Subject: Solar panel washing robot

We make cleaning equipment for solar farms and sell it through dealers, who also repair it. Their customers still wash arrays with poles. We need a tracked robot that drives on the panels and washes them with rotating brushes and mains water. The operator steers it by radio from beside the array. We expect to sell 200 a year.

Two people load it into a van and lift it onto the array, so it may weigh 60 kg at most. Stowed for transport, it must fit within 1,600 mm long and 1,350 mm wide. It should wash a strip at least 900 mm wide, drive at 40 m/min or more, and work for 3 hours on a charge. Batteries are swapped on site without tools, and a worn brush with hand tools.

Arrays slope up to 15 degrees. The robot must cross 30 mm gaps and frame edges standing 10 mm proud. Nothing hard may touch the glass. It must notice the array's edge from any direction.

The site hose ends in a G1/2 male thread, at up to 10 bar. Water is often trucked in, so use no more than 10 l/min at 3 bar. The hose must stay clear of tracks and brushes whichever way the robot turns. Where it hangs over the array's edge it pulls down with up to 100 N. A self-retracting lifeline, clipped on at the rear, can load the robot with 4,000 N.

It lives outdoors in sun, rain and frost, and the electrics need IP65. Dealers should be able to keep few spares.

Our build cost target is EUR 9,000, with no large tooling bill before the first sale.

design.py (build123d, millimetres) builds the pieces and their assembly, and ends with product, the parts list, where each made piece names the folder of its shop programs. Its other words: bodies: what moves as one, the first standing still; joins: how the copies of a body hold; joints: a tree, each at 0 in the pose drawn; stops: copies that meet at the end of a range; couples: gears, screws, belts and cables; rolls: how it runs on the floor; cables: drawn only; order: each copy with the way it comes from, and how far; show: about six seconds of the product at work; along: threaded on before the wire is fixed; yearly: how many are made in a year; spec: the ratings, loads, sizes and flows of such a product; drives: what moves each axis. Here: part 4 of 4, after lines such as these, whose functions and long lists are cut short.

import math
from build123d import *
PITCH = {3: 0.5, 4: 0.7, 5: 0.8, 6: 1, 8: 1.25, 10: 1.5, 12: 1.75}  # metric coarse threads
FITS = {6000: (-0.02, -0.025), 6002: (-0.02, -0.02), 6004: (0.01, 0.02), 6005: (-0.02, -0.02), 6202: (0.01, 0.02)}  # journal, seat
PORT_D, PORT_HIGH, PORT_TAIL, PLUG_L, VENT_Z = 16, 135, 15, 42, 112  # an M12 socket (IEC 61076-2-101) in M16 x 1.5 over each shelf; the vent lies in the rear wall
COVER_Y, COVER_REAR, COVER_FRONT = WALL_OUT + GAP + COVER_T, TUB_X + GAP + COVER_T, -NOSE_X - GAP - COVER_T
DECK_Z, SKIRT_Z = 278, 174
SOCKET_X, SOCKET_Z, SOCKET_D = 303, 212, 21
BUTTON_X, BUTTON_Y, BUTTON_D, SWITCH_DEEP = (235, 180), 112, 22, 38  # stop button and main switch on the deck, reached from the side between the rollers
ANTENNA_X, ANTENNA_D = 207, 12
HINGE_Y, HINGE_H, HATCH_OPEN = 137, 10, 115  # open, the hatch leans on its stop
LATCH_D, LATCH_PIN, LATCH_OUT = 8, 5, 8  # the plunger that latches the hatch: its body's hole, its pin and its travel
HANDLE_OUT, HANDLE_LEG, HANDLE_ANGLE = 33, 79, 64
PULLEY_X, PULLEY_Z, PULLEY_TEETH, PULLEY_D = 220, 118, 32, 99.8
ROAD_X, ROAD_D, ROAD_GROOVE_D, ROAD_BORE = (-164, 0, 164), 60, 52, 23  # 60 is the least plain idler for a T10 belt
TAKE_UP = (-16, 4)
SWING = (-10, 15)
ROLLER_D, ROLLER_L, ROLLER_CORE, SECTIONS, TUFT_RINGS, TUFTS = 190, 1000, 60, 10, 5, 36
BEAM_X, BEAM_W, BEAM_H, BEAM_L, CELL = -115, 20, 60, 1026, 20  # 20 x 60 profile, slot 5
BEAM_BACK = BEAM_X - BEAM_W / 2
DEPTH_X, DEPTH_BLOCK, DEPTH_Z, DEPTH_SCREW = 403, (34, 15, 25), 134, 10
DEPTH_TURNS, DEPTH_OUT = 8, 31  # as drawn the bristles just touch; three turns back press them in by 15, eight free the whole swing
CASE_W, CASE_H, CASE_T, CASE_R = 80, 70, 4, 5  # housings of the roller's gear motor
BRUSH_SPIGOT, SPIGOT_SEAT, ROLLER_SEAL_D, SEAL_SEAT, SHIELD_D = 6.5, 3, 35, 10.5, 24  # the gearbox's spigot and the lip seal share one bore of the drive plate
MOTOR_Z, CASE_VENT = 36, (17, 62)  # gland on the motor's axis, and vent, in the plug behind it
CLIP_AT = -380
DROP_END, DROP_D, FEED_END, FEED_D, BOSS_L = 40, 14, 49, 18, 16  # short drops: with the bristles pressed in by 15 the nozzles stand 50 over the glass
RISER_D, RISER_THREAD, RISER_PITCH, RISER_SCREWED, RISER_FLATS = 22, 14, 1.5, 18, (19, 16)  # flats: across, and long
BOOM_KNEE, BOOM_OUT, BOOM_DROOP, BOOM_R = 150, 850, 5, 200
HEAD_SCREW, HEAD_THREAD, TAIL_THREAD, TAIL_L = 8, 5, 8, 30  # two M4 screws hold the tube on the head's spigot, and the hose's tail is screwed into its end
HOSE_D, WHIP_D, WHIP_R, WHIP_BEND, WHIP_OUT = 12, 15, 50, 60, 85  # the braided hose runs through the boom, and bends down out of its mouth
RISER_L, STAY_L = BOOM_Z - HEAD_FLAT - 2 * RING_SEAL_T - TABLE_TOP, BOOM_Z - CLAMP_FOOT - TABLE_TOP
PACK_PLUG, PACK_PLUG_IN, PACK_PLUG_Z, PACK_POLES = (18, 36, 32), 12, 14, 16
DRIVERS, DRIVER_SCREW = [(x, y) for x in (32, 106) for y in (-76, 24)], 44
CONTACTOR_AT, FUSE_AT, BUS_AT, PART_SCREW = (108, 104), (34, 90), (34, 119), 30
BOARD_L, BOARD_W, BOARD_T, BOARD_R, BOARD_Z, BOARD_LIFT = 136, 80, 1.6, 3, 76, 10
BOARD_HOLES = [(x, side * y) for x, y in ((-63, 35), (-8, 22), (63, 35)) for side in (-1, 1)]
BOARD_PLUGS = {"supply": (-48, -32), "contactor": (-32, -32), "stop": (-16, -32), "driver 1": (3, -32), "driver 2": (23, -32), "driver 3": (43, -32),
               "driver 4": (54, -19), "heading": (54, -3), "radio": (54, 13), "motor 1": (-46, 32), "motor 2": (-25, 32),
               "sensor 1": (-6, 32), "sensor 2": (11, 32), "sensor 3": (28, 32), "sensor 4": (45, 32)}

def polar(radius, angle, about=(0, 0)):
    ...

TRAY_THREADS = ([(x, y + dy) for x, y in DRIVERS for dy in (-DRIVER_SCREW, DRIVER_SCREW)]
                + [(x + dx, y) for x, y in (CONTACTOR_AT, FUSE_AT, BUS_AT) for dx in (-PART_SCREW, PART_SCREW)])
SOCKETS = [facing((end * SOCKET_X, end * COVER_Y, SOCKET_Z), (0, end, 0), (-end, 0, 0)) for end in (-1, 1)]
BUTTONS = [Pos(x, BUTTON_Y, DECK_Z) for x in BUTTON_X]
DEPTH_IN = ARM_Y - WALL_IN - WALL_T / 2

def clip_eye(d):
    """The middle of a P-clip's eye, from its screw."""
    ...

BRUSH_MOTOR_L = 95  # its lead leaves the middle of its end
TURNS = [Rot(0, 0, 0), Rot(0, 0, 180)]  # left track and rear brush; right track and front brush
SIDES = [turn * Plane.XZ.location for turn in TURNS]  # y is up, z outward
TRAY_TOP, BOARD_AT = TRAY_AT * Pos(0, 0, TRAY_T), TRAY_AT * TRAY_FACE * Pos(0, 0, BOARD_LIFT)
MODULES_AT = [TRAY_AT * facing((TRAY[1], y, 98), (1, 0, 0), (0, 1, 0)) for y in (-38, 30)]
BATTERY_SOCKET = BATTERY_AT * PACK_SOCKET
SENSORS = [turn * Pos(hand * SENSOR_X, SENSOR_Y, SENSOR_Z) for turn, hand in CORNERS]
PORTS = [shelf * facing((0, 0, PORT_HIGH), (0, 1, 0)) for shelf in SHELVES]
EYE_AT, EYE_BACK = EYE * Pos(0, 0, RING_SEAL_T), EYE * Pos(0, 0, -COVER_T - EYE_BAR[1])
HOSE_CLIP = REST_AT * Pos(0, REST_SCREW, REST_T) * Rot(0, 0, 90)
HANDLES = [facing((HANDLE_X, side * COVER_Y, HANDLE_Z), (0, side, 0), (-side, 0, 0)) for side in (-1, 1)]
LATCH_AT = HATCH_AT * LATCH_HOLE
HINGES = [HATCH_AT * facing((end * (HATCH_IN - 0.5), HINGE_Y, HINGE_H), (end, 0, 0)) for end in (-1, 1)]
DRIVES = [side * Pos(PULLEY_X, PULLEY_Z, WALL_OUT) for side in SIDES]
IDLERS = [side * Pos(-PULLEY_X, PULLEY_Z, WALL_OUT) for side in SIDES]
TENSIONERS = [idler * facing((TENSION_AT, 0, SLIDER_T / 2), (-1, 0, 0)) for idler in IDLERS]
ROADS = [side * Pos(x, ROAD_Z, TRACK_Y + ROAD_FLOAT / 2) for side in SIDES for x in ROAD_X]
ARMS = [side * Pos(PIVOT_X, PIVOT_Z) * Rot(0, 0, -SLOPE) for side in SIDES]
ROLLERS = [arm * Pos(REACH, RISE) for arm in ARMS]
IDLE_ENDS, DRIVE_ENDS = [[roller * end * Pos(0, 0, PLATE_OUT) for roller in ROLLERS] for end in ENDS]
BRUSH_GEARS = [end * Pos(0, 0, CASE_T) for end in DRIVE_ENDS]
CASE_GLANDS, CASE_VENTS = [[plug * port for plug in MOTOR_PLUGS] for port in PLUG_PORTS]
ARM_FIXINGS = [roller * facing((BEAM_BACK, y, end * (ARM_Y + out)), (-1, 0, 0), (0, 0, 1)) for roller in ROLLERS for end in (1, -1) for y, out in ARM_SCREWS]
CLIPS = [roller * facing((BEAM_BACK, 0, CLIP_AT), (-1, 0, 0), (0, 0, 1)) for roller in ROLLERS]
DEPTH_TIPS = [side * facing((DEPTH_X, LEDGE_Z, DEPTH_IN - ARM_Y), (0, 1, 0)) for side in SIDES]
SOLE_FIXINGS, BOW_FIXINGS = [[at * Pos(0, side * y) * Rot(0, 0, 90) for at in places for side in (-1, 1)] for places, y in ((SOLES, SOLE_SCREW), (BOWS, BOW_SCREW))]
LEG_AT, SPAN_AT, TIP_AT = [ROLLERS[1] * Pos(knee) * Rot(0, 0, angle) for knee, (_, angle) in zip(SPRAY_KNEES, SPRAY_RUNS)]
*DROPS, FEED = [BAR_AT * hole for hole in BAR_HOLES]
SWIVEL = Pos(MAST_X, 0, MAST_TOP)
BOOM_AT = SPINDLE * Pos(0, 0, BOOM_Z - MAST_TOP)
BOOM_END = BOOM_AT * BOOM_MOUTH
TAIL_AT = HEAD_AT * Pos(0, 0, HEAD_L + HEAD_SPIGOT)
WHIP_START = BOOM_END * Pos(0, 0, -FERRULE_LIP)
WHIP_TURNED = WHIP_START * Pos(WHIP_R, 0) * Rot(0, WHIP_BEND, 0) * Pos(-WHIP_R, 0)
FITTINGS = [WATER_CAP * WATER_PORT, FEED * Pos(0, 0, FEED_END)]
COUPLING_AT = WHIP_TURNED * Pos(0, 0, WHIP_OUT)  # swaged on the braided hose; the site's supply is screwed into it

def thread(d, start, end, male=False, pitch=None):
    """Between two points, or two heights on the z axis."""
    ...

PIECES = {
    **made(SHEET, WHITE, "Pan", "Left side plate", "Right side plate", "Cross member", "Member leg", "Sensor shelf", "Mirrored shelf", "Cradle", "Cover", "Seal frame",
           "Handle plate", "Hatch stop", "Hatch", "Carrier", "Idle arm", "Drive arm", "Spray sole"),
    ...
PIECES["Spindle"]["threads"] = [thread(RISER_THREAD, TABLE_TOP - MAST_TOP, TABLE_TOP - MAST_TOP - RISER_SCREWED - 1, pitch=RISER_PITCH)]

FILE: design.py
PIECES["Riser"]["threads"] = [thread(RISER_THREAD, -RISER_SCREWED, -2.5, True, RISER_PITCH), thread(RISER_THREAD, RISER_L, RISER_L - RISER_SCREWED, pitch=RISER_PITCH)]
PIECES["Depth block"]["threads"] = [thread(8, (0, DEPTH_BLOCK[1] / 2, DEPTH_IN), (0, -DEPTH_BLOCK[1] / 2, DEPTH_IN))]
PIECES["Stay"]["threads"] = [thread(8, STAY_L + 10, STAY_L + 2, True)]


# ---------------------------------------------------------------- bodies, joins and joints

def of(k, *kinds):
    """The copies in set k, counted from 0. A kind is a name, or a name and its number of copies in a set."""
    kinds = [(kind, 1) if isinstance(kind, str) else kind for kind in kinds]
    return [f"{name}-{k * count + i + 1}" for name, count in kinds for i in range(count)]


def point(place, *local):
    return [round(v, 3) for v in (place * Pos(*local or (0, 0, 0))).position]


def way(place, *local):
    return [round(v, 5) for v in (place * Pos(*local or (0, 0, 1))).position - place.position]


def joint(name, kind, on, place, **more):
    return {"name": name, "type": kind, "on": on, "moves": name, "at": point(place), "axis": way(place), **more}


def joined(how, first, second):
    """Pairs the two lists; the shorter one is stretched."""
    count = max(len(first), len(second))
    return [[first[i * len(first) // count], second[i * len(second) // count], how] for i in range(count)]


TRACKS, BRUSHES = ("left", "right"), ("rear", "front")
WHEELS = [f"{side} road wheel {k + 1}" for side in TRACKS for k in range(len(ROAD_X))]
ARM_NUTS, SIDE_PLATES = len(ARM_FIXINGS) // 2, ["Left side plate-1", "Right side plate-1"]
CLIP_NUTS, SOLE_NUTS = of(ARM_NUTS, ("Slot nut", 2)), [f"Slot nut-{2 * ARM_NUTS + 3 + i}" for i in range(len(SOLE_FIXINGS + BOW_FIXINGS))]
SPRAY_PARTS = of(0, ("Spray sole", 2), ("Sole screw", 4), ("Spray leg", 2), ("Spray span", 2), ("Spray tip", 2), ("Saddle", 4), ("Saddle screw", 8),
                 "Spray bar", ("Bar plug", 2), ("Nozzle drop", 4), ("Nozzle", 4), "Feed pipe", ("Bow handle", 2), ("Bow screw", 4)) + ["Hose fitting-2"] + SOLE_NUTS

BODIES = {
    "frame": ["Pan-1"],
    "hatch": ["Hatch-1", "Latch body-1"],
    "hatch latch": ["Latch pin-1"],
    "rope eye": ["Rope eye-1"],
    "stop button": ["Stop button head-1"],
    "main switch": ["Main switch knob-1"],
    "boom": of(0, "Spindle", ("Swivel bearing inner ring", 2), "Spindle circlip", ("Spindle O-ring", 2), "Turntable", ("Turntable screw", 4), "Riser", "Stay",
               "Stay screw", "Boom clamp", "Boom head", ("Sealing ring", 3), "Banjo bolt", "Boom", "Ferrule", ("Boom screw", 2), "Hose tail"),
    "hose end": ["Hose coupling-1"],
    **{name: of(i, "Road wheel", ("Road bearing outer ring", 2)) for i, name in enumerate(WHEELS)},
}
JOINTS = [
    joint("boom", "hinge", "frame", SWIVEL),
    joint("hose end", "ball", "boom", COUPLING_AT, slack=True),  # the hose bends
    joint("hatch", "hinge", "frame", HINGES[0], range=[0, HATCH_OPEN], after={"hatch latch": LATCH_OUT}, holds_by="hand"),
    joint("hatch latch", "slide", "hatch", LATCH_AT, range=[0, LATCH_OUT], holds_by=["Latch body-1", "Latch pin-1"]),
    joint("rope eye", "hinge", "frame", EYE_AT),
    joint("stop button", "slide", "frame", BUTTONS[0], range=[-5, 0], holds_by=["Stop button-1", "Stop button head-1"]),
    joint("main switch", "hinge", "frame", BUTTONS[1], range=[0, 90], holds_by=["Main switch-1", "Main switch knob-1"]),
    *[joint(name, "hinge", "frame", at) for name, at in zip(WHEELS, ROADS)],
]
STOP_FACES = [{"joint": "hatch", "at": HATCH_OPEN, "between": ["Hatch-1", "Hatch stop-1"]}, *[{"joint": "hatch latch", "at": at, "between": ["Latch pin-1", "Latch body-1"]} for at in (0, LATCH_OUT)]]
COUPLES, DRIVEN = [], []
for k, (side, end) in enumerate(zip(TRACKS, BRUSHES)):
    BODIES |= {
        f"{side} track": of(k, "Drive shaft", ("Drive bearing inner ring", 2), "Drive circlip", "Pulley key", "Drive pulley", "Hub washer", "Hub screw", "Track gear output"),
        f"{side} tension screw": of(k, "Tension screw"),
        f"{side} take-up": of(k, "Idler slider", "Idler axle", "Axle screw", ("Idler bearing inner ring", 2), "Shaft cap", "Shaft cap screw"),
        f"{side} idler": of(k, "Idler pulley", ("Idler bearing outer ring", 2)),
        f"{end} arm": of(k, "Idle arm", "Drive arm", ("Arm bush", 2), ("Arm screw", ARM_NUTS), ("Slot nut", ARM_NUTS), "Depth block", ("Depth block screw", 2), "Beam",
                         "Idle plate", "Drive plate", ("Beam screw", 3), "Bearing ring", ("Ring screw", 3), "Roller bearing outer ring", "Roller seal", "Brush gearbox", "Brush motor",
                         ("Gear case screw", 4), "Gear case", "Motor case", "Case gasket", ("Motor case screw", 2), "Case plug", "Motor plug", "Case gland", "Case gland nut",
                         "Case vent", "Case vent nut", "Service plug", "Cable clip", "Clip washer", "Clip screw") + of(k + 2, ("Beam screw", 3)) + [CLIP_NUTS[k]] + k * SPRAY_PARTS,
        f"{end} depth screw": of(k, "Depth screw", "Depth lock nut"),
        f"{end} brush": of(k, "Roller core", ("Bristles", SECTIONS), "Idle stub", "Drive stub", "Roller key", "Gearbox key", "Roller spring", "Roller bearing inner ring", "Brush gear output",
                           "Stub washer", "Stub screw") + of(k + 2, "Roller key"),
    }
    JOINTS += [
        joint(f"{side} track", "hinge", "frame", DRIVES[k]),
        joint(f"{side} tension screw", "hinge", "frame", TENSIONERS[k], range=[-360 * TAKE_UP[1] / PITCH[6], -360 * TAKE_UP[0] / PITCH[6]]),
        joint(f"{side} take-up", "slide", "frame", TENSIONERS[k], range=list(TAKE_UP)),
        joint(f"{side} idler", "hinge", f"{side} take-up", IDLERS[k]),
        joint(f"{end} arm", "hinge", "frame", ARMS[k], range=list(SWING), after={f"{end} depth screw": DEPTH_TURNS * 360}, holds_by="load"),  # its weight lays it on the depth screw
        joint(f"{end} depth screw", "screw", f"{end} arm", DEPTH_TIPS[k], pitch=PITCH[8], range=[0, DEPTH_OUT * 360], comes_out=True),  # it also screws in, and lifts the arm
        joint(f"{end} brush", "hinge", f"{end} arm", ROLLERS[k]),
    ]
    STOP_FACES += [{"joint": f"{end} arm", "at": at, "between": of(k, "Idle arm") + of(2 * k, "Stop pin")} for at in SWING]
    STOP_FACES += [{"joint": f"{side} take-up", "at": at, "between": of(k, "Idler slider", "Idler guide")} for at in TAKE_UP]
    COUPLES += [
        {"follows": f"{side} take-up", "drive": f"{side} tension screw", "ratio": -PITCH[6] / 360, "between": of(k, "Idler slider", "Tension screw")},
        {"follows": f"{side} idler", "drive": f"{side} track", "between": of(k, "Idler pulley", "Drive pulley"), "belt": f"Track belt-{k + 1}"},
        *[{"follows": WHEELS[i], "drive": f"{side} track", "between": of(i, "Road wheel") + of(k, "Drive pulley"), "belt": f"Track belt-{k + 1}"} for i in range(3 * k, 3 * k + 3)],
    ]
    DRIVEN += [
        {"joint": f"{side} track", "by": of(k, "Track motor", "Track gear output"), "rated": 12, "peak": 30, "speed": 900, "brake": True},
        {"joint": f"{end} brush", "by": of(k, "Brush motor", "Brush gear output"), "rated": 4.5, "peak": 11, "speed": 1800},
    ]

JOINS = [
    *joined("weld", SIDE_PLATES, ["Pan-1"]),
    *[[bar, other, "weld"] for bar in of(0, ("Rim bar", 2)) for other in ["Pan-1", *SIDE_PLATES]],
    *joined("weld", of(0, ("Member leg", 2)), ["Cross member-1"]),
    *joined("weld", of(0, ("Member leg", 2)), SIDE_PLATES),
    ["Cradle-1", "Pan-1", "weld"],
    *joined("press", of(0, ("Clinch nut", 4)), ["Cross member-1"]),
    *joined("weld", of(0, "Seal frame", "Eye bar", ("Handle plate", 4), "Hatch stop"), ["Cover-1"]),
    *joined("weld", of(0, ("Handle plate", 4)), ["Seal frame-1"]),
    ["Rim seal-1", "Seal frame-1", "glue"],
    ["Latch body-1", "Hatch-1", "press"],
    ["Hatch gasket-1", "Cover-1", "glue"],
    ["Well trim-1", "Cover-1", "clamp"],
    *joined("glue", ["Radio receiver-1", "Heading sensor-1"], ["Tray-1"]),  # foam tape
    ["Battery strap-1", "Cradle-1", "tie"],  # it closes on itself, and is opened by hand
    ["Battery plug-1", "Battery-1", "press"],  # its sprung contacts hold it, and it pulls out by hand
    *joined("weld", of(0, ("Handle foot", 4)), of(0, ("Handle", 2))),
    *joined("glue", of(0, ("Grip", 4)), of(0, ("Handle", 2))),
    *joined("glue", of(0, ("Hub screw", 2)), of(0, ("Drive shaft", 2))),  # thread locker; taper and key carry the torque
    # Each pressed ring is pushed home by its own face; the other ring then slides into its seat, in retaining compound
    *[pair for name, number, count, shaft, housing in (("Drive", 6004, 2, "Drive shaft", "Drive housing"), ("Idler", 6002, 2, "Idler axle", "Idler pulley"),
                                                       ("Swivel", 6005, 1, "Spindle", "Swivel housing"))
      for ring, seat, tight in (("inner", shaft, FITS[number][0] > 0), ("outer", housing, FITS[number][1] < 0))
      for pair in joined("press" if tight else "glue", of(0, (f"{name} bearing {ring} ring", 2 * count)), of(0, (seat, count)))],
    *joined("press", of(0, ("Road bearing outer ring", 12)), of(0, ("Road wheel", 6))),
    *joined("glue", of(0, ("Road bearing inner ring", 12))[::2], of(0, ("Road axle", 6))),  # the locating ring; the floating one slides in grease
    *joined("press", of(0, ("Roller bearing inner ring", 2)), of(0, ("Idle stub", 2))),
    *joined("glue", of(0, ("Roller bearing outer ring", 2)), of(0, ("Idle plate", 2))),
    *joined("press", of(0, ("Shaft seal", 2), ("Roller seal", 2)), of(0, ("Drive housing", 2), ("Drive plate", 2))),
    *joined("snap", of(0, ("Drive circlip", 2), "Spindle circlip"), of(0, ("Drive shaft", 2), "Spindle")),
    *joined("press", of(0, ("Arm bush", 4)), of(0, "Idle arm", "Drive arm") + of(1, "Idle arm", "Drive arm")),
    *joined("glue", of(0, ("Case plug", 2), ("Motor plug", 2)), of(0, ("Gear case", 2), ("Motor case", 2))),  # epoxy all round, on bare edges; plug and tube grow alike
    *joined("glue", of(0, ("Case gasket", 2)), of(0, ("Gear case", 2))),
    *joined("weld", of(0, ("Spray sole", 2), ("Spray leg", 2), ("Spray span", 2)), of(0, ("Spray leg", 2), ("Spray span", 2), ("Spray tip", 2))),
    *joined("weld", of(0, ("Bar plug", 2), ("Nozzle drop", 4), "Feed pipe"), ["Spray bar-1"]),
    ["Ferrule-1", "Boom-1", "weld"],
    ["Boom clamp-1", "Boom-1", "clamp"],
]


# ---------------------------------------------------------------- order of assembly

ABOVE, BELOW, AHEAD, BEHIND, LEFT, RIGHT = [0, 0, 1], [0, 0, -1], [-1, 0, 0], [1, 0, 0], [0, -1, 0], [0, 1, 0]


def put(copies, side=None, travel=30, **more):
    return {"put": [copies] if isinstance(copies, str) else copies, **({"from": side, "travel": travel} if side else {}), **more}


def group(name, *steps):
    return {"group": name, "steps": list(steps)}


def rings(name, k):
    return of(k, f"{name} bearing inner ring", f"{name} bearing outer ring")


def tub_steps():
    return [
        put("Pan-1"), put("Cradle-1", ABOVE, 140), put(of(0, ("Rim bar", 2)), ABOVE),
        put(SIDE_PLATES[0], LEFT), put(SIDE_PLATES[1], RIGHT),
        group("cross member", put("Cross member-1"), put(of(0, ("Clinch nut", 4)), BELOW), put("Member leg-1", LEFT), put("Member leg-2", RIGHT)), put("@cross member", ABOVE, 130),
        put(of(0, ("Leg screw", 3)), LEFT), put(of(1, ("Leg screw", 3)), RIGHT),
        put(of(0, ("Tray standoff", 4)), ABOVE, 220), put(of(0, ("Floor screw seal", 4)), BELOW, 15), put(of(0, ("Floor screw", 4)), BELOW, 15),
        group("tray", put("Tray-1"), put(of(0, ("Motor driver", 4), "Contactor", "Main fuse", "Distribution block"), ABOVE, 130),
              put(of(0, ("Driver screw", len(TRAY_THREADS))), ABOVE, 130), put(of(0, ("Board standoff", len(BOARD_HOLES))), AHEAD), put(of(0, ("Standoff screw", len(BOARD_HOLES))), BEHIND),
              put("Control board-1", AHEAD, 8), put(of(0, ("Board screw", len(BOARD_HOLES))), AHEAD, 8), put(of(0, "Radio receiver", "Heading sensor"), BEHIND)),
        put("@tray", path=[[0, 0, 5], [131, 0, 0], [0, 0, 200]]), put(of(0, ("Tray screw", 4)), ABOVE, 200),
        put("Vent-1", BEHIND), put("Vent nut-1", AHEAD, 10),
        *[put(of(k, "Sensor socket"), way(port)) for k, port in enumerate(PORTS)],  # their leads are plugged into the board while the tub is open
    ]


def sensor_steps(k):
    out, shelf = way(PORTS[k]), of(0, ("Sensor shelf", 2), ("Mirrored shelf", 2))[k]
    return [put(shelf, out), put(of(k, ("Shelf screw", 2)), out),
            put(of(k, "Sensor nut"), ABOVE, 15), put(of(k, "Edge sensor"), BELOW, 50), put(of(k + 4, "Sensor nut"), BELOW, 50), put(of(k, "Sensor plug"), out, 15)]


def track_steps(k):
    out, back, name = way(SIDES[k]), way(SIDES[k], 0, 0, -1), TRACKS[k]
    wheels = [step for i in range(3 * k, 3 * k + 3) for step in (
        group(WHEELS[i], put(of(i, "Road wheel")), put(rings("Road", 2 * i), out), put(of(i, "Road axle"), back, 90), put(rings("Road", 2 * i + 1), back),
              put(of(2 * i, "Road spacer"), out), put(of(2 * i + 1, "Road spacer"), back)),
        put(f"@{WHEELS[i]}", BELOW, 60), put(of(2 * i, "Road screw"), out), put(of(2 * i + 1, "Road screw"), back))]
    return [
        group(f"{name} drive", put(of(k, "Drive shaft")), put(rings("Drive", 2 * k), out, 100), put(of(k, "Drive housing"), out, 140), put(rings("Drive", 2 * k + 1), out, 60),
              put(of(k, "Drive circlip"), out, 50), put(of(k, "Shaft seal"), out, 50), put(of(k, "Housing O-ring"), back, 50),
              put(of(k, "Track gearbox", "Track motor", "Track brake", "Track encoder", "Track gear output"), back, 40), put(of(k, ("Gearbox screw", 4)), back)),
        put(f"@{name} drive", out, 290), put(of(k, ("Flange screw", 6)), out), put(of(k, "Pulley key"), way(SIDES[k], 1, 0, 0), 10),
        put(of(k, "Drive pulley"), out, 80), put(of(k, "Hub washer"), out), put(of(k, "Hub screw"), out),
        group(f"{name} take-up", put(of(k, "Idler slider")), put(of(k, "Idler axle"), out), put(of(k, "Axle screw"), back),
              put(of(k, "Tension screw"), way(TENSIONERS[k]), 50), put(of(k, "Idler guide"), out, 100)),
        put(f"@{name} take-up", out), put(of(k, ("Guide screw", 4)), out),
        group(f"{name} idler", put(of(k, "Idler pulley")), put(rings("Idler", 2 * k), back), put(rings("Idler", 2 * k + 1), out)),
        put(f"@{name} idler", out, 80), put(of(k, "Shaft cap"), out), put(of(k, "Shaft cap screw"), out),
        group(f"{name} carrier", put(of(k, "Carrier")), put(of(k, ("Post", 4)), ABOVE), put(of(k, ("Carrier screw", 4)), BELOW), *wheels,
              put(of(k, ("Bracket", 2)), ABOVE, 70), put(of(k, ("Post screw", 4)), ABOVE)),
        put(f"@{name} carrier", out, 110), put(of(k, ("Bracket screw", 4)), out, 100),
        put(of(k, "Track belt"), in_place="wound"),  # endless: it is slipped on from the side while the idler is drawn back and the carrier loose
    ]


def cover_steps():
    handles = [step for k, (side, inside) in enumerate(((LEFT, RIGHT), (RIGHT, LEFT))) for step in (
        group(f"{TRACKS[k]} handle", put(of(k, "Handle")), put(of(k, ("Handle foot", 2)), inside, 10), put(of(2 * k, "Grip"), ABOVE, 15), put(of(2 * k + 1, "Grip"), BELOW, 15)),
        put(f"@{TRACKS[k]} handle", side), put(of(k, ("Handle screw", 4)), side),
        put(of(k, ("Tie mount", 2)), inside), put(of(k, ("Tie screw seal", 2)), side), put(of(k, ("Tie screw", 2)), side))]
    return [
        put("Battery-1", ABOVE, 230), put("Battery strap-1", in_place="threaded"), put("Battery plug-1", path=[[0, PACK_PLUG_IN + 2, 0], [0, 0, 60]]),  # in use the pack is changed through the hatch
        group("hatch", put("Hatch-1"), put(of(0, "Latch block", ("Deck block", 2)), BELOW), put("Hinge pin-1", AHEAD, 15), put("Hinge pin-2", BEHIND, 15), put(["Latch body-1", "Latch pin-1"], LEFT, 15)),
        group("cover", put("Cover-1"), put(of(0, "Eye bar", ("Handle plate", 4)), BELOW, 110), put("Seal frame-1", BELOW), put("Hatch stop-1", RIGHT), put("Rim seal-1", BELOW),
              put("Well trim-1", in_place="wound"),  # pushed on by hand, round the edge
              put(of(0, "Hatch gasket", "Antenna"), ABOVE), put("@hatch", ABOVE), put(of(0, ("Block screw seal", 6)), BELOW, 110), put(of(0, ("Block screw", 6), "Antenna nut"), BELOW, 120),
              put("Brush socket-1", LEFT), put("Socket nut-1", RIGHT), put("Brush socket-2", RIGHT), put("Socket nut-2", LEFT),
              put(["Stop button-1", "Stop button head-1"], ABOVE, 50), put(["Main switch-1", "Main switch knob-1"], ABOVE, 50), put(of(0, ("Switch nut", 2)), BELOW, 45),
              put("Eye seal-1", BEHIND), put(["Rope eye bolt-1", "Rope eye-1"], BEHIND, 50), put("Eye washer-1", AHEAD, 25), put("Eye nut-1", AHEAD, 25),
              put("Hose clip-1", RIGHT), put("Clip washer-3", RIGHT), put("Clip screw-3", RIGHT), *handles),
        put("@cover", ABOVE, 110),
    ]


def mast_steps():
    along = way(BOOM_AT, 1, 0, 0)
    return [
        put(of(0, ("Mast O-ring", 4)), ABOVE), put("Mast box-1", ABOVE), put(of(0, ("Mast screw seal", 4)), ABOVE, 100), put(of(0, ("Mast screw", 4)), ABOVE, 100),
        put(of(0, ("Cover screw", 3)), LEFT), put(of(1, ("Cover screw", 3)), RIGHT),  # once the mast's screws have drawn the cover down on its seal
        group("water cap", put("Water cap-1"), put("Hose fitting-1", BEHIND)), put("@water cap", path=[[90, 0, 0], [0, 0, 80]]),
        group("swivel", put("Swivel housing-1"), put(rings("Swivel", 0), BELOW), put(rings("Swivel", 1), ABOVE), put("Spindle-1", ABOVE, 90),
              put("Spindle circlip-1", BELOW, 35), put(of(0, ("Spindle O-ring", 2)), BELOW)),
        put("@swivel", ABOVE, 50), put(of(0, ("Swivel screw", 4)), ABOVE, 60), put("Drain tap-1", AHEAD, 15),
        group("turntable", put("Turntable-1"), put("Stay-1", ABOVE), put("Stay screw-1", BELOW), put("Boom clamp-1", ABOVE)),
        put("@turntable", ABOVE), put(of(0, ("Turntable screw", 4)), ABOVE), put("Sealing ring-1", ABOVE), put("Riser-1", ABOVE), put("Sealing ring-2", ABOVE),
        group("boom head", put("Boom head-1"), put("Hose tail-1", along)),  # the hose is fed through the tube from its mouth, and the head screwed onto its tail
        group("boom", put("Boom-1"), put("Ferrule-1", way(BOOM_END)), put("@boom head", way(BOOM_AT, -1, 0, 0), 70)), put("@boom", along, 140),
        put("Sealing ring-3", ABOVE), put("Banjo bolt-1", ABOVE, 50), put("Boom screw-1", ABOVE, 10), put("Boom screw-2", BELOW, 10), put("Hose coupling-1", way(COUPLING_AT)),
    ]


def spray_steps():
    up, ahead, down = way(ROLLERS[1], 0, 1, 0), way(TIP_AT, 0, 1, 0), way(TIP_AT, 1, 0, 0)
    arms = [step for k in range(2) for step in (
        group(f"spray arm {k + 1}", put(of(k, "Spray sole")), put(of(k, "Spray leg"), up), put(of(k, "Spray span"), way(SPAN_AT, 1, 0, 0)), put(of(k, "Spray tip"), down)),
        put(f"@spray arm {k + 1}", up), put(of(k, ("Sole screw", 2)), up))]
    return [
        *arms, put(of(0, ("Bow handle", 2)), up), put(of(0, ("Bow screw", 4)), up, 15),
        group("spray bar", put("Spray bar-1"), put("Bar plug-1", RIGHT), put("Bar plug-2", LEFT), put(of(0, ("Nozzle drop", 4)), BELOW), put("Feed pipe-1", ABOVE),
              put(of(0, ("Nozzle", 4)), BELOW), put("Hose fitting-2", ABOVE), put(of(0, ("Saddle", 4)), BEHIND)),
        put("@spray bar", BELOW, 140), put(of(0, ("Saddle screw", 8)), ahead),
    ]


def brush_steps(k):
    idle, drive, name = way(ROLLERS[k]), way(ROLLERS[k], 0, 0, -1), BRUSHES[k]
    out, back = way(ROLLERS[k], 1, 0, 0), way(ROLLERS[k], -1, 0, 0)
    return [
        group(f"{name} module", put(of(k, "Beam")), put(of(k, ("Slot nut", ARM_NUTS)) + [CLIP_NUTS[k]] + k * SOLE_NUTS, idle, BEAM_L),
              group(f"{name} drive plate", put(of(k, "Drive plate")), put(of(k, "Roller seal"), drive)), put(f"@{name} drive plate", drive), put(of(k + 2, ("Beam screw", 3)), drive),
              group(f"{name} gear case", put(of(k, "Gear case")),
                    put(of(k, "Brush gearbox", "Brush motor", "Brush gear output"), path=[way(ROLLERS[k], 0, 0, -BRUSH_SPIGOT - 0.5), way(ROLLERS[k], -90, 0, 0)])),
              put(f"@{name} gear case", drive), put(of(k, ("Gear case screw", 4)), idle), put(of(k, "Case gasket"), back, 120),
              group(f"{name} motor plug", put(of(k, "Motor plug")), put(of(k, "Case gland", "Case vent"), back), put(of(k, "Case gland nut", "Case vent nut"), out)),
              group(f"{name} motor case", put(of(k, "Motor case")), put(f"@{name} motor plug", back)),
              put(f"@{name} motor case", back, 120), put(of(k, ("Motor case screw", 2)), idle), put(of(k, "Case plug"), out),
              group(f"{name} drive stub", put(of(k, "Drive stub")), put(of(k, "Roller key", "Gearbox key"), out, 10)), put(f"@{name} drive stub", idle, 100),
              put(of(k, "Stub washer"), drive), put(of(k, "Stub screw"), drive), put(of(k, "Service plug"), drive),  # without them the stub slides out, and frees gear motor and seal
              put(of(k, "Roller core", ("Bristles", SECTIONS)), idle, 60),
              group(f"{name} idle end", put(of(k, "Idle stub")), put(rings("Roller", k), idle), put(of(k, "Idle plate"), drive, 80), put(of(k, "Bearing ring"), idle),
                    put(of(k, ("Ring screw", 3)), idle), put(of(k, "Roller spring"), drive, 60), put(of(k + 2, "Roller key"), out, 10)),
              put(f"@{name} idle end", idle, 60), put(of(k, ("Beam screw", 3)), idle),  # these three screws free the roller for changing
              put(of(k, "Idle arm", "Drive arm", "Cable clip"), back), put(of(k, "Clip washer"), back), put(of(k, ("Arm screw", ARM_NUTS), "Clip screw"), back),
              put(of(2 * k, "Arm bush"), drive), put(of(2 * k + 1, "Arm bush") + of(k, "Depth block"), idle), put(of(k, ("Depth block screw", 2)), drive),
              put(of(k, "Depth lock nut"), ABOVE), put(of(k, "Depth screw"), ABOVE, 60), *k * spray_steps()),
        put(f"@{name} module", way(SIDES[k], 1, 0, 0), 120),
        *[step for i, side in ((2 * k, idle), (2 * k + 1, drive)) for step in (
            put(of(i, "Pivot pin", "Stop pin"), side, 40),
            put(of(i, "Stop nut"), path=[[0, -20 * side[1], 0], [0, 0, -60]]), put(of(i, "Pivot nut"), path=[[0, -40 * side[1], 0], way(SIDES[k], 50, 0, 0), [0, 0, -110]]))],
    ]


ORDER = [*tub_steps(), *track_steps(0), *track_steps(1), *cover_steps(), *mast_steps(), *brush_steps(0), *brush_steps(1),
         *[step for k in range(4) for step in sensor_steps(k)], put("Brush plug-1", LEFT), put("Brush plug-2", RIGHT)]


# ---------------------------------------------------------------- cables and hoses

def laid(d, finish, *corners, bend=4):
    """Straight runs between the corners, which are rounded to bend diameters."""
    corners = [Vector(p) for p in corners]
    heads = [(b - a).normalized() for a, b in zip(corners, corners[1:])]
    stations = [(corners[0], heads[0])]
    for corner, before, after in zip(corners[1:], heads, heads[1:]):
        tangent = bend * d * math.tan(math.radians(before.get_angle(after)) / 2)
        stations += [(corner - before * tangent, before), (corner + after * tangent, after)]
    return draped(d, finish, *[("frame", p, head) for p, head in [*stations, (corners[-1], heads[-1])]])


def draped(d, finish, *stations):
    return {"d": d, "finish": finish, "through": [[body, [round(v, 2) for v in p], [round(v, 3) for v in Vector(head).normalized()]] for body, p, head in stations]}


def from_board(plug, d, x, *corners):
    """Leaves a plug of the control board, and turns away at x."""
    start = point(BOARD_AT, *BOARD_PLUGS[plug], BOARD_T)
    return laid(d, "grey rubber", start, (x, *start[1:]), *corners)


def to_driver(k, dx, dy, high):
    """Comes down from this height onto a terminal of a driver."""
    x, y, z = point(TRAY_TOP * Pos(DRIVERS[k]), dx, dy, 28)
    return (x, y, high), (x, y, z)


def brush_lead(k):
    """From the plug, in a slack loop past the pivot, along the beam, and round into the end of the motor."""
    plug, clip, gland, arm = SOCKETS[1 - k], CLIPS[k] * Rot(0, 0, 90) * Pos(clip_eye(8)), CASE_GLANDS[k], f"{BRUSHES[k]} arm"
    along, inward = way(DRIVE_ENDS[k]), way(gland, 0, 0, -1)
    return draped(8, "black rubber", ("frame", point(plug, 38, 0, 29), way(plug, 1, 0, 0)), ("frame", point(TURNS[k], 238, 216, 203), way(TURNS[k], 0, 1, -0.3)),
                  ("frame", point(TURNS[k], 285, 268, 170), way(TURNS[k], 1, 0.5, -0.5)), (arm, point(ROLLERS[k], BEAM_BACK - 55, 10, CLIP_AT + 55), way(ROLLERS[k], 1, -0.1, -0.5)),
                  (arm, point(clip, 0, -12, 0), along), (arm, point(clip, 0, 12, 0), along), (arm, point(DRIVE_ENDS[k], -172, 0, -65), way(DRIVE_ENDS[k], -1, 0, 1)),
                  (arm, point(DRIVE_ENDS[k], -214, 0, MOTOR_Z - 32), along), (arm, point(gland, 0, 0, 25), inward), (arm, point(BRUSH_GEARS[k], -45 - BRUSH_MOTOR_L, 0, MOTOR_Z - CASE_T), inward))


def sensor_leads(k, *corners):
    """From the board to the back of the socket; and from the plug down into the sensor."""
    return [from_board(f"sensor {k + 1}", 4, *corners, point(PORTS[k], 0, 0, -45), point(PORTS[k], 0, 0, -PORT_TAIL)),
            laid(4, "grey rubber", point(PORTS[k], 0, 0, PLUG_L), point(PORTS[k], 0, 0, PLUG_L + 18), point(SENSORS[k], 0, 0, 48), point(SENSORS[k], 0, 0, 24))]


RED, DARK = "red rubber", "black rubber"
FUSE_IN, FUSE_OUT, CONTROL_OUT = [point(TRAY_TOP * Pos(FUSE_AT), x, 0, 36) for x in (-14, 14, 0)]
CONTACT_IN, CONTACT_OUT, *COIL = [point(TRAY_TOP * Pos(CONTACTOR_AT), x, y, 56) for x, y in ((-14, 8), (14, 8), (-6, -12), (6, -12))]
BUS_MINUS, BUS_PLUS = [point(TRAY_TOP * Pos(BUS_AT), x, -5, 30) for x in (-12, 12)]
*BUS_OUT, BUS_TAP = [point(TRAY_TOP * Pos(BUS_AT), 10 * k - 20, 8, 24) for k in range(5)]
PACK_PLUS, PACK_MINUS = [point(BATTERY_SOCKET, 0, side * PACK_POLES / 2, -PACK_PLUG_IN) for side in (1, -1)]
STOP_TAB, SWITCH_IN, SWITCH_OUT = [point(BUTTONS[k], x, 0, -SWITCH_DEEP) for k, x in ((0, 0), (1, 5), (1, -5))]


def over(p, z):
    return p[0], p[1], z


# Pack, 25.9 V, 100 A: its own 125 A fuse, which guards the leads, battery plug, 100 A fuse, contactor, distribution block, all in 16 mm2; from there 30 A blade fuses and 2 x 2.5 mm2 to each driver.
# All four drives at their peak torque draw 85 A, and at their rating 34 A.
# Control, 25.9 V, 3 A: from the 5 A fuse in 1.5 mm2 through the main switch to the board, which has its own 3 A fuse. 5 V, 1 A: the board's converter.
# Stop rail, 25.9 V, 1 A: from the board through the stop button and back; it feeds the contactor's coil and both brakes, each with a switch on the board.
# Precharge: the stop rail charges the drivers through 10 ohm and the block's 3 A fuse. The board reads that line: it closes the contactor at 90%,
# and finds a welded one by a voltage that stays when the stop is pressed. The stop button also pulls the drivers' enable lines low.
# Drivers 1 to 4: right track, rear brush, front brush, left track; limited to 25 A on the tracks and 18 A on the brushes.
# One cable takes each motor's phases (tracks 3 x 2.5 mm2, brushes 3 x 1.5 mm2) and Hall lines.
# Board plugs: "driver" gives PWM, direction and enable, and takes the alarm; "motor" carries a brake and a 5 V encoder; "sensor" 24 V and its signal, through an M12 socket in the side plate; "radio" and "heading" 5 V and serial.
# With the pack lifted out, fuses and board plugs are reached through the hatch. The pack is charged outside the robot.
# Cables are drawn without their ties, their lugs and the spare length that lets the cover lift off
CABLES = [
    *[laid(7.5, colour, pole, (pole[0], knee, pole[2]), (-8, y, pole[2]), (-8, y + 10, 185), over(end, 160), end)
      for colour, pole, knee, y, end in ((RED, PACK_PLUS, 5, 52, FUSE_IN), (DARK, PACK_MINUS, 14, 80, BUS_MINUS))],
    laid(7.5, RED, FUSE_OUT, over(FUSE_OUT, 174), over(CONTACT_IN, 174), CONTACT_IN, bend=3.1),
    laid(7.5, RED, CONTACT_OUT, over(CONTACT_OUT, 190), over(BUS_PLUS, 190), BUS_PLUS, bend=3.1),
    *[laid(6, DARK, BUS_OUT[k], over(BUS_OUT[k], 198 + 7 * k), *to_driver(k, -20 + 12 * (k % 2), 30, 198 + 7 * k)) for k in range(4)],
    laid(3, RED, CONTROL_OUT, over(CONTROL_OUT, 227), (150, 98, 227), over(SWITCH_IN, 226), SWITCH_IN),
    from_board("supply", 3, 136, (136, 48, 227), over(SWITCH_OUT, 226), SWITCH_OUT),
    from_board("supply", 3, 128, (128, 70, 152), over(BUS_MINUS, 152), BUS_MINUS),
    *[from_board("contactor", 2, x, (x, 50, z), over(tab, z), tab) for tab, x, z in zip([*COIL, BUS_TAP], (142, 146, 144), (166, 162, 182))],
    from_board("stop", 4, 133, (133, 16, 232), (200, 30, 232), over(STOP_TAB, 221), STOP_TAB),
    *[from_board(f"driver {k + 1}", 3, 140, (125, y, 142 + 4 * k), *to_driver(k, 0, -30, 142 + 4 * k)) for k, y in enumerate((-3, -23, -43, -54))],
    laid(8, DARK, *to_driver(0, 14, 30, 175)[::-1], (0, -118, 175), (-PULLEY_X, -118, 195), (-PULLEY_X, -48, 195), (-PULLEY_X, -48, 152), bend=3.5),
    laid(8, DARK, *to_driver(3, 20, 30, 216)[::-1], (PULLEY_X, 48, 216), (PULLEY_X, 48, 152), bend=3.5),
    laid(7, DARK, *to_driver(1, 14, 30, 180)[::-1], (150, 88, 212), (SOCKET_X, 100, SOCKET_Z), (SOCKET_X, COVER_Y - 14, SOCKET_Z)),
    laid(7, DARK, *to_driver(2, 14, 30, 186)[::-1], (20, -108, SOCKET_Z), (-SOCKET_X, -108, SOCKET_Z), (-SOCKET_X, 14 - COVER_Y, SOCKET_Z)),
    *[brush_lead(k) for k in range(2)],
    *[from_board("motor 1", 4, 138, (138, y, 220), (PULLEY_X, y, 220), (PULLEY_X, y, z)) for y, z in ((80, 146), (104, 142))],
    *[from_board("motor 2", 4, 128, (100, -100, z + 60), (-PULLEY_X, -126, z + 60), (-PULLEY_X, -y, z + 36), (-PULLEY_X, -y, z)) for y, z in ((80, 146), (104, 142))],
    *[lead for k, side in ((0, 1), (3, -1)) for lead in sensor_leads(k, 134, (134, side * 28, 238), (270, side * 70, 200))],
    *[lead for k, side in ((1, -1), (2, 1)) for lead in sensor_leads(k, 118, (0, side * 132, 226), (-200, side * 132, 226), (-275, side * 80, 180))],
    from_board("radio", 3, 142, (142, -84, 174), (178, -84, 183), point(MODULES_AT[0], -22, 0, 6)),
    from_board("heading", 3, 137, (137, -54, 218), (178, 30, 224), point(MODULES_AT[1], 0, 18, 6)),
    laid(3, DARK, point(MODULES_AT[0], 0, 15, 6), (178, -38, 232), (ANTENNA_X, 0, 242), (ANTENNA_X, 0, DECK_Z - 12)),
    draped(HOSE_D, "#2c86d8 plastic", ("frame", point(FITTINGS[0], 0, 0, 3), BEHIND), ("frame", point(FITTINGS[0], 0, 0, 36), BEHIND), ("frame", (168, 60, 338), (0, 1, 0.35)),
           ("frame", (128, 155, 360), (-1, 0.9, 0.05)), ("frame", (40, 187, 352), (-1, 0, -0.2)), ("frame", (-70, 181, 318), (-1, -0.1, -0.3)),
           *[("frame", point(HOSE_CLIP * Pos(clip_eye(HOSE_D)), 0, y, 0), AHEAD) for y in (10, -10)], ("frame", (-285, 155, 292), (-1, -0.3, 0.03)), ("frame", (-425, 96, 314), (-1, -0.5, 0.2)),
           ("front arm", (-590, 20, 333), (-1, -0.25, 0)), ("front arm", (-692, 4, 288), (-0.6, -0.08, -1)),
           ("front arm", point(FITTINGS[1], 0, 0, 28), BELOW), ("front arm", point(FITTINGS[1], 0, 0, 3), BELOW)),
    draped(WHIP_D, "#e8a828 plastic", *[("boom", point(at, 0, 0, z), way(at)) for at, z in ((TAIL_AT, 8), (TAIL_AT, TAIL_L + 40), (BOOM_END, 32 - BOOM_OUT), (WHIP_START, 0), (WHIP_TURNED, 0))],
           *[("hose end", point(COUPLING_AT, 0, 0, z), way(COUPLING_AT)) for z in (-2, 22)]),
]

product = {
    "name": "Tracked solar panel washing robot",
    "yearly": 200,
    "pieces": PIECES,
    "bodies": BODIES,
    "joins": JOINS,
    "joints": JOINTS,
    "stops": STOP_FACES,
    "couples": COUPLES,
    "drives": DRIVEN,
    "rolls": {"along": AHEAD, "wheels": [[name, f"Road wheel-{i + 1}"] for i, name in enumerate(WHEELS)], "driven_by": WHEELS[1]},
    "cables": CABLES,
    "order": ORDER,
    "show": [
        {"move": {"front brush": 720, "rear brush": -720, "left track": 360, "right track": -360, "boom": 50}, "seconds": 2, "steady": True},
        {"move": {"front brush": 1440, "rear brush": -1440, "left track": 720, "right track": -720, "front arm": 14, "boom": 120}, "seconds": 1.5, "steady": True},
        {"move": {"front brush": 2160, "rear brush": -2160, "left track": 1080, "right track": -1080, "front arm": 0, "rear arm": 14, "boom": 190}, "seconds": 1.5, "steady": True},
        {"move": {"front brush": 2880, "rear brush": -2880, "left track": 1440, "right track": -1440, "rear arm": 0, "boom": 240}, "seconds": 1.5, "steady": True},
    ],
    "spec": {
        "grams": 59800,
        "volts": 25.9, "watts": 700, "run_hours": 3, "ip": 65,  # 700 W with all four drives at their rating; washing takes about 400
        "mates": [["Hose coupling-1", "G1/2"]],
        # The hose's 100 N leaves all wheels down on level glass, and on 15 degrees with the boom across the tracks. With the boom straight ahead and down
        # such a slope it rears from 63 N (astern 81 N): there the hose is led from the ridge and lies on the glass, and the tilt sensor stops the drives.
        "loads": [{"on": "Boom-1", "newtons": 100, "way": BELOW, "at": point(BOOM_END)},  # the hose hangs over the edge of the array
                  *[{"joint": drive["joint"], "newton_metres": drive["peak"]} for drive in DRIVEN],
                  *[{"on": f"Handle-{k + 1}", "newtons": 300, "way": ABOVE, "at": point(at, 0, *polar(HANDLE_LEG, HANDLE_ANGLE, (HANDLE_OUT, 0))[::-1])} for k, at in enumerate(HANDLES)],
                  {"on": "Rope eye-1", "newtons": 4000, "way": BEHIND},  # a self-retracting lifeline catches it after a drop of half a metre
                  *[{"in": copy, "bar": 10} for copy in ("Boom head-1", "Water cap-1", "Spray bar-1")]],
        "flows": [{"of": "water", "bar": 6, "in": point(TAIL_AT, 0, 0, 1), "out": point(FITTINGS[0], 0, 0, 1), "bore": 7},
                  {"of": "water", "bar": 6, "in": point(FITTINGS[1], 0, 0, 1), "out": point(DROPS[0], 0, 0, DROP_END), "bore": 4}],
    },
}
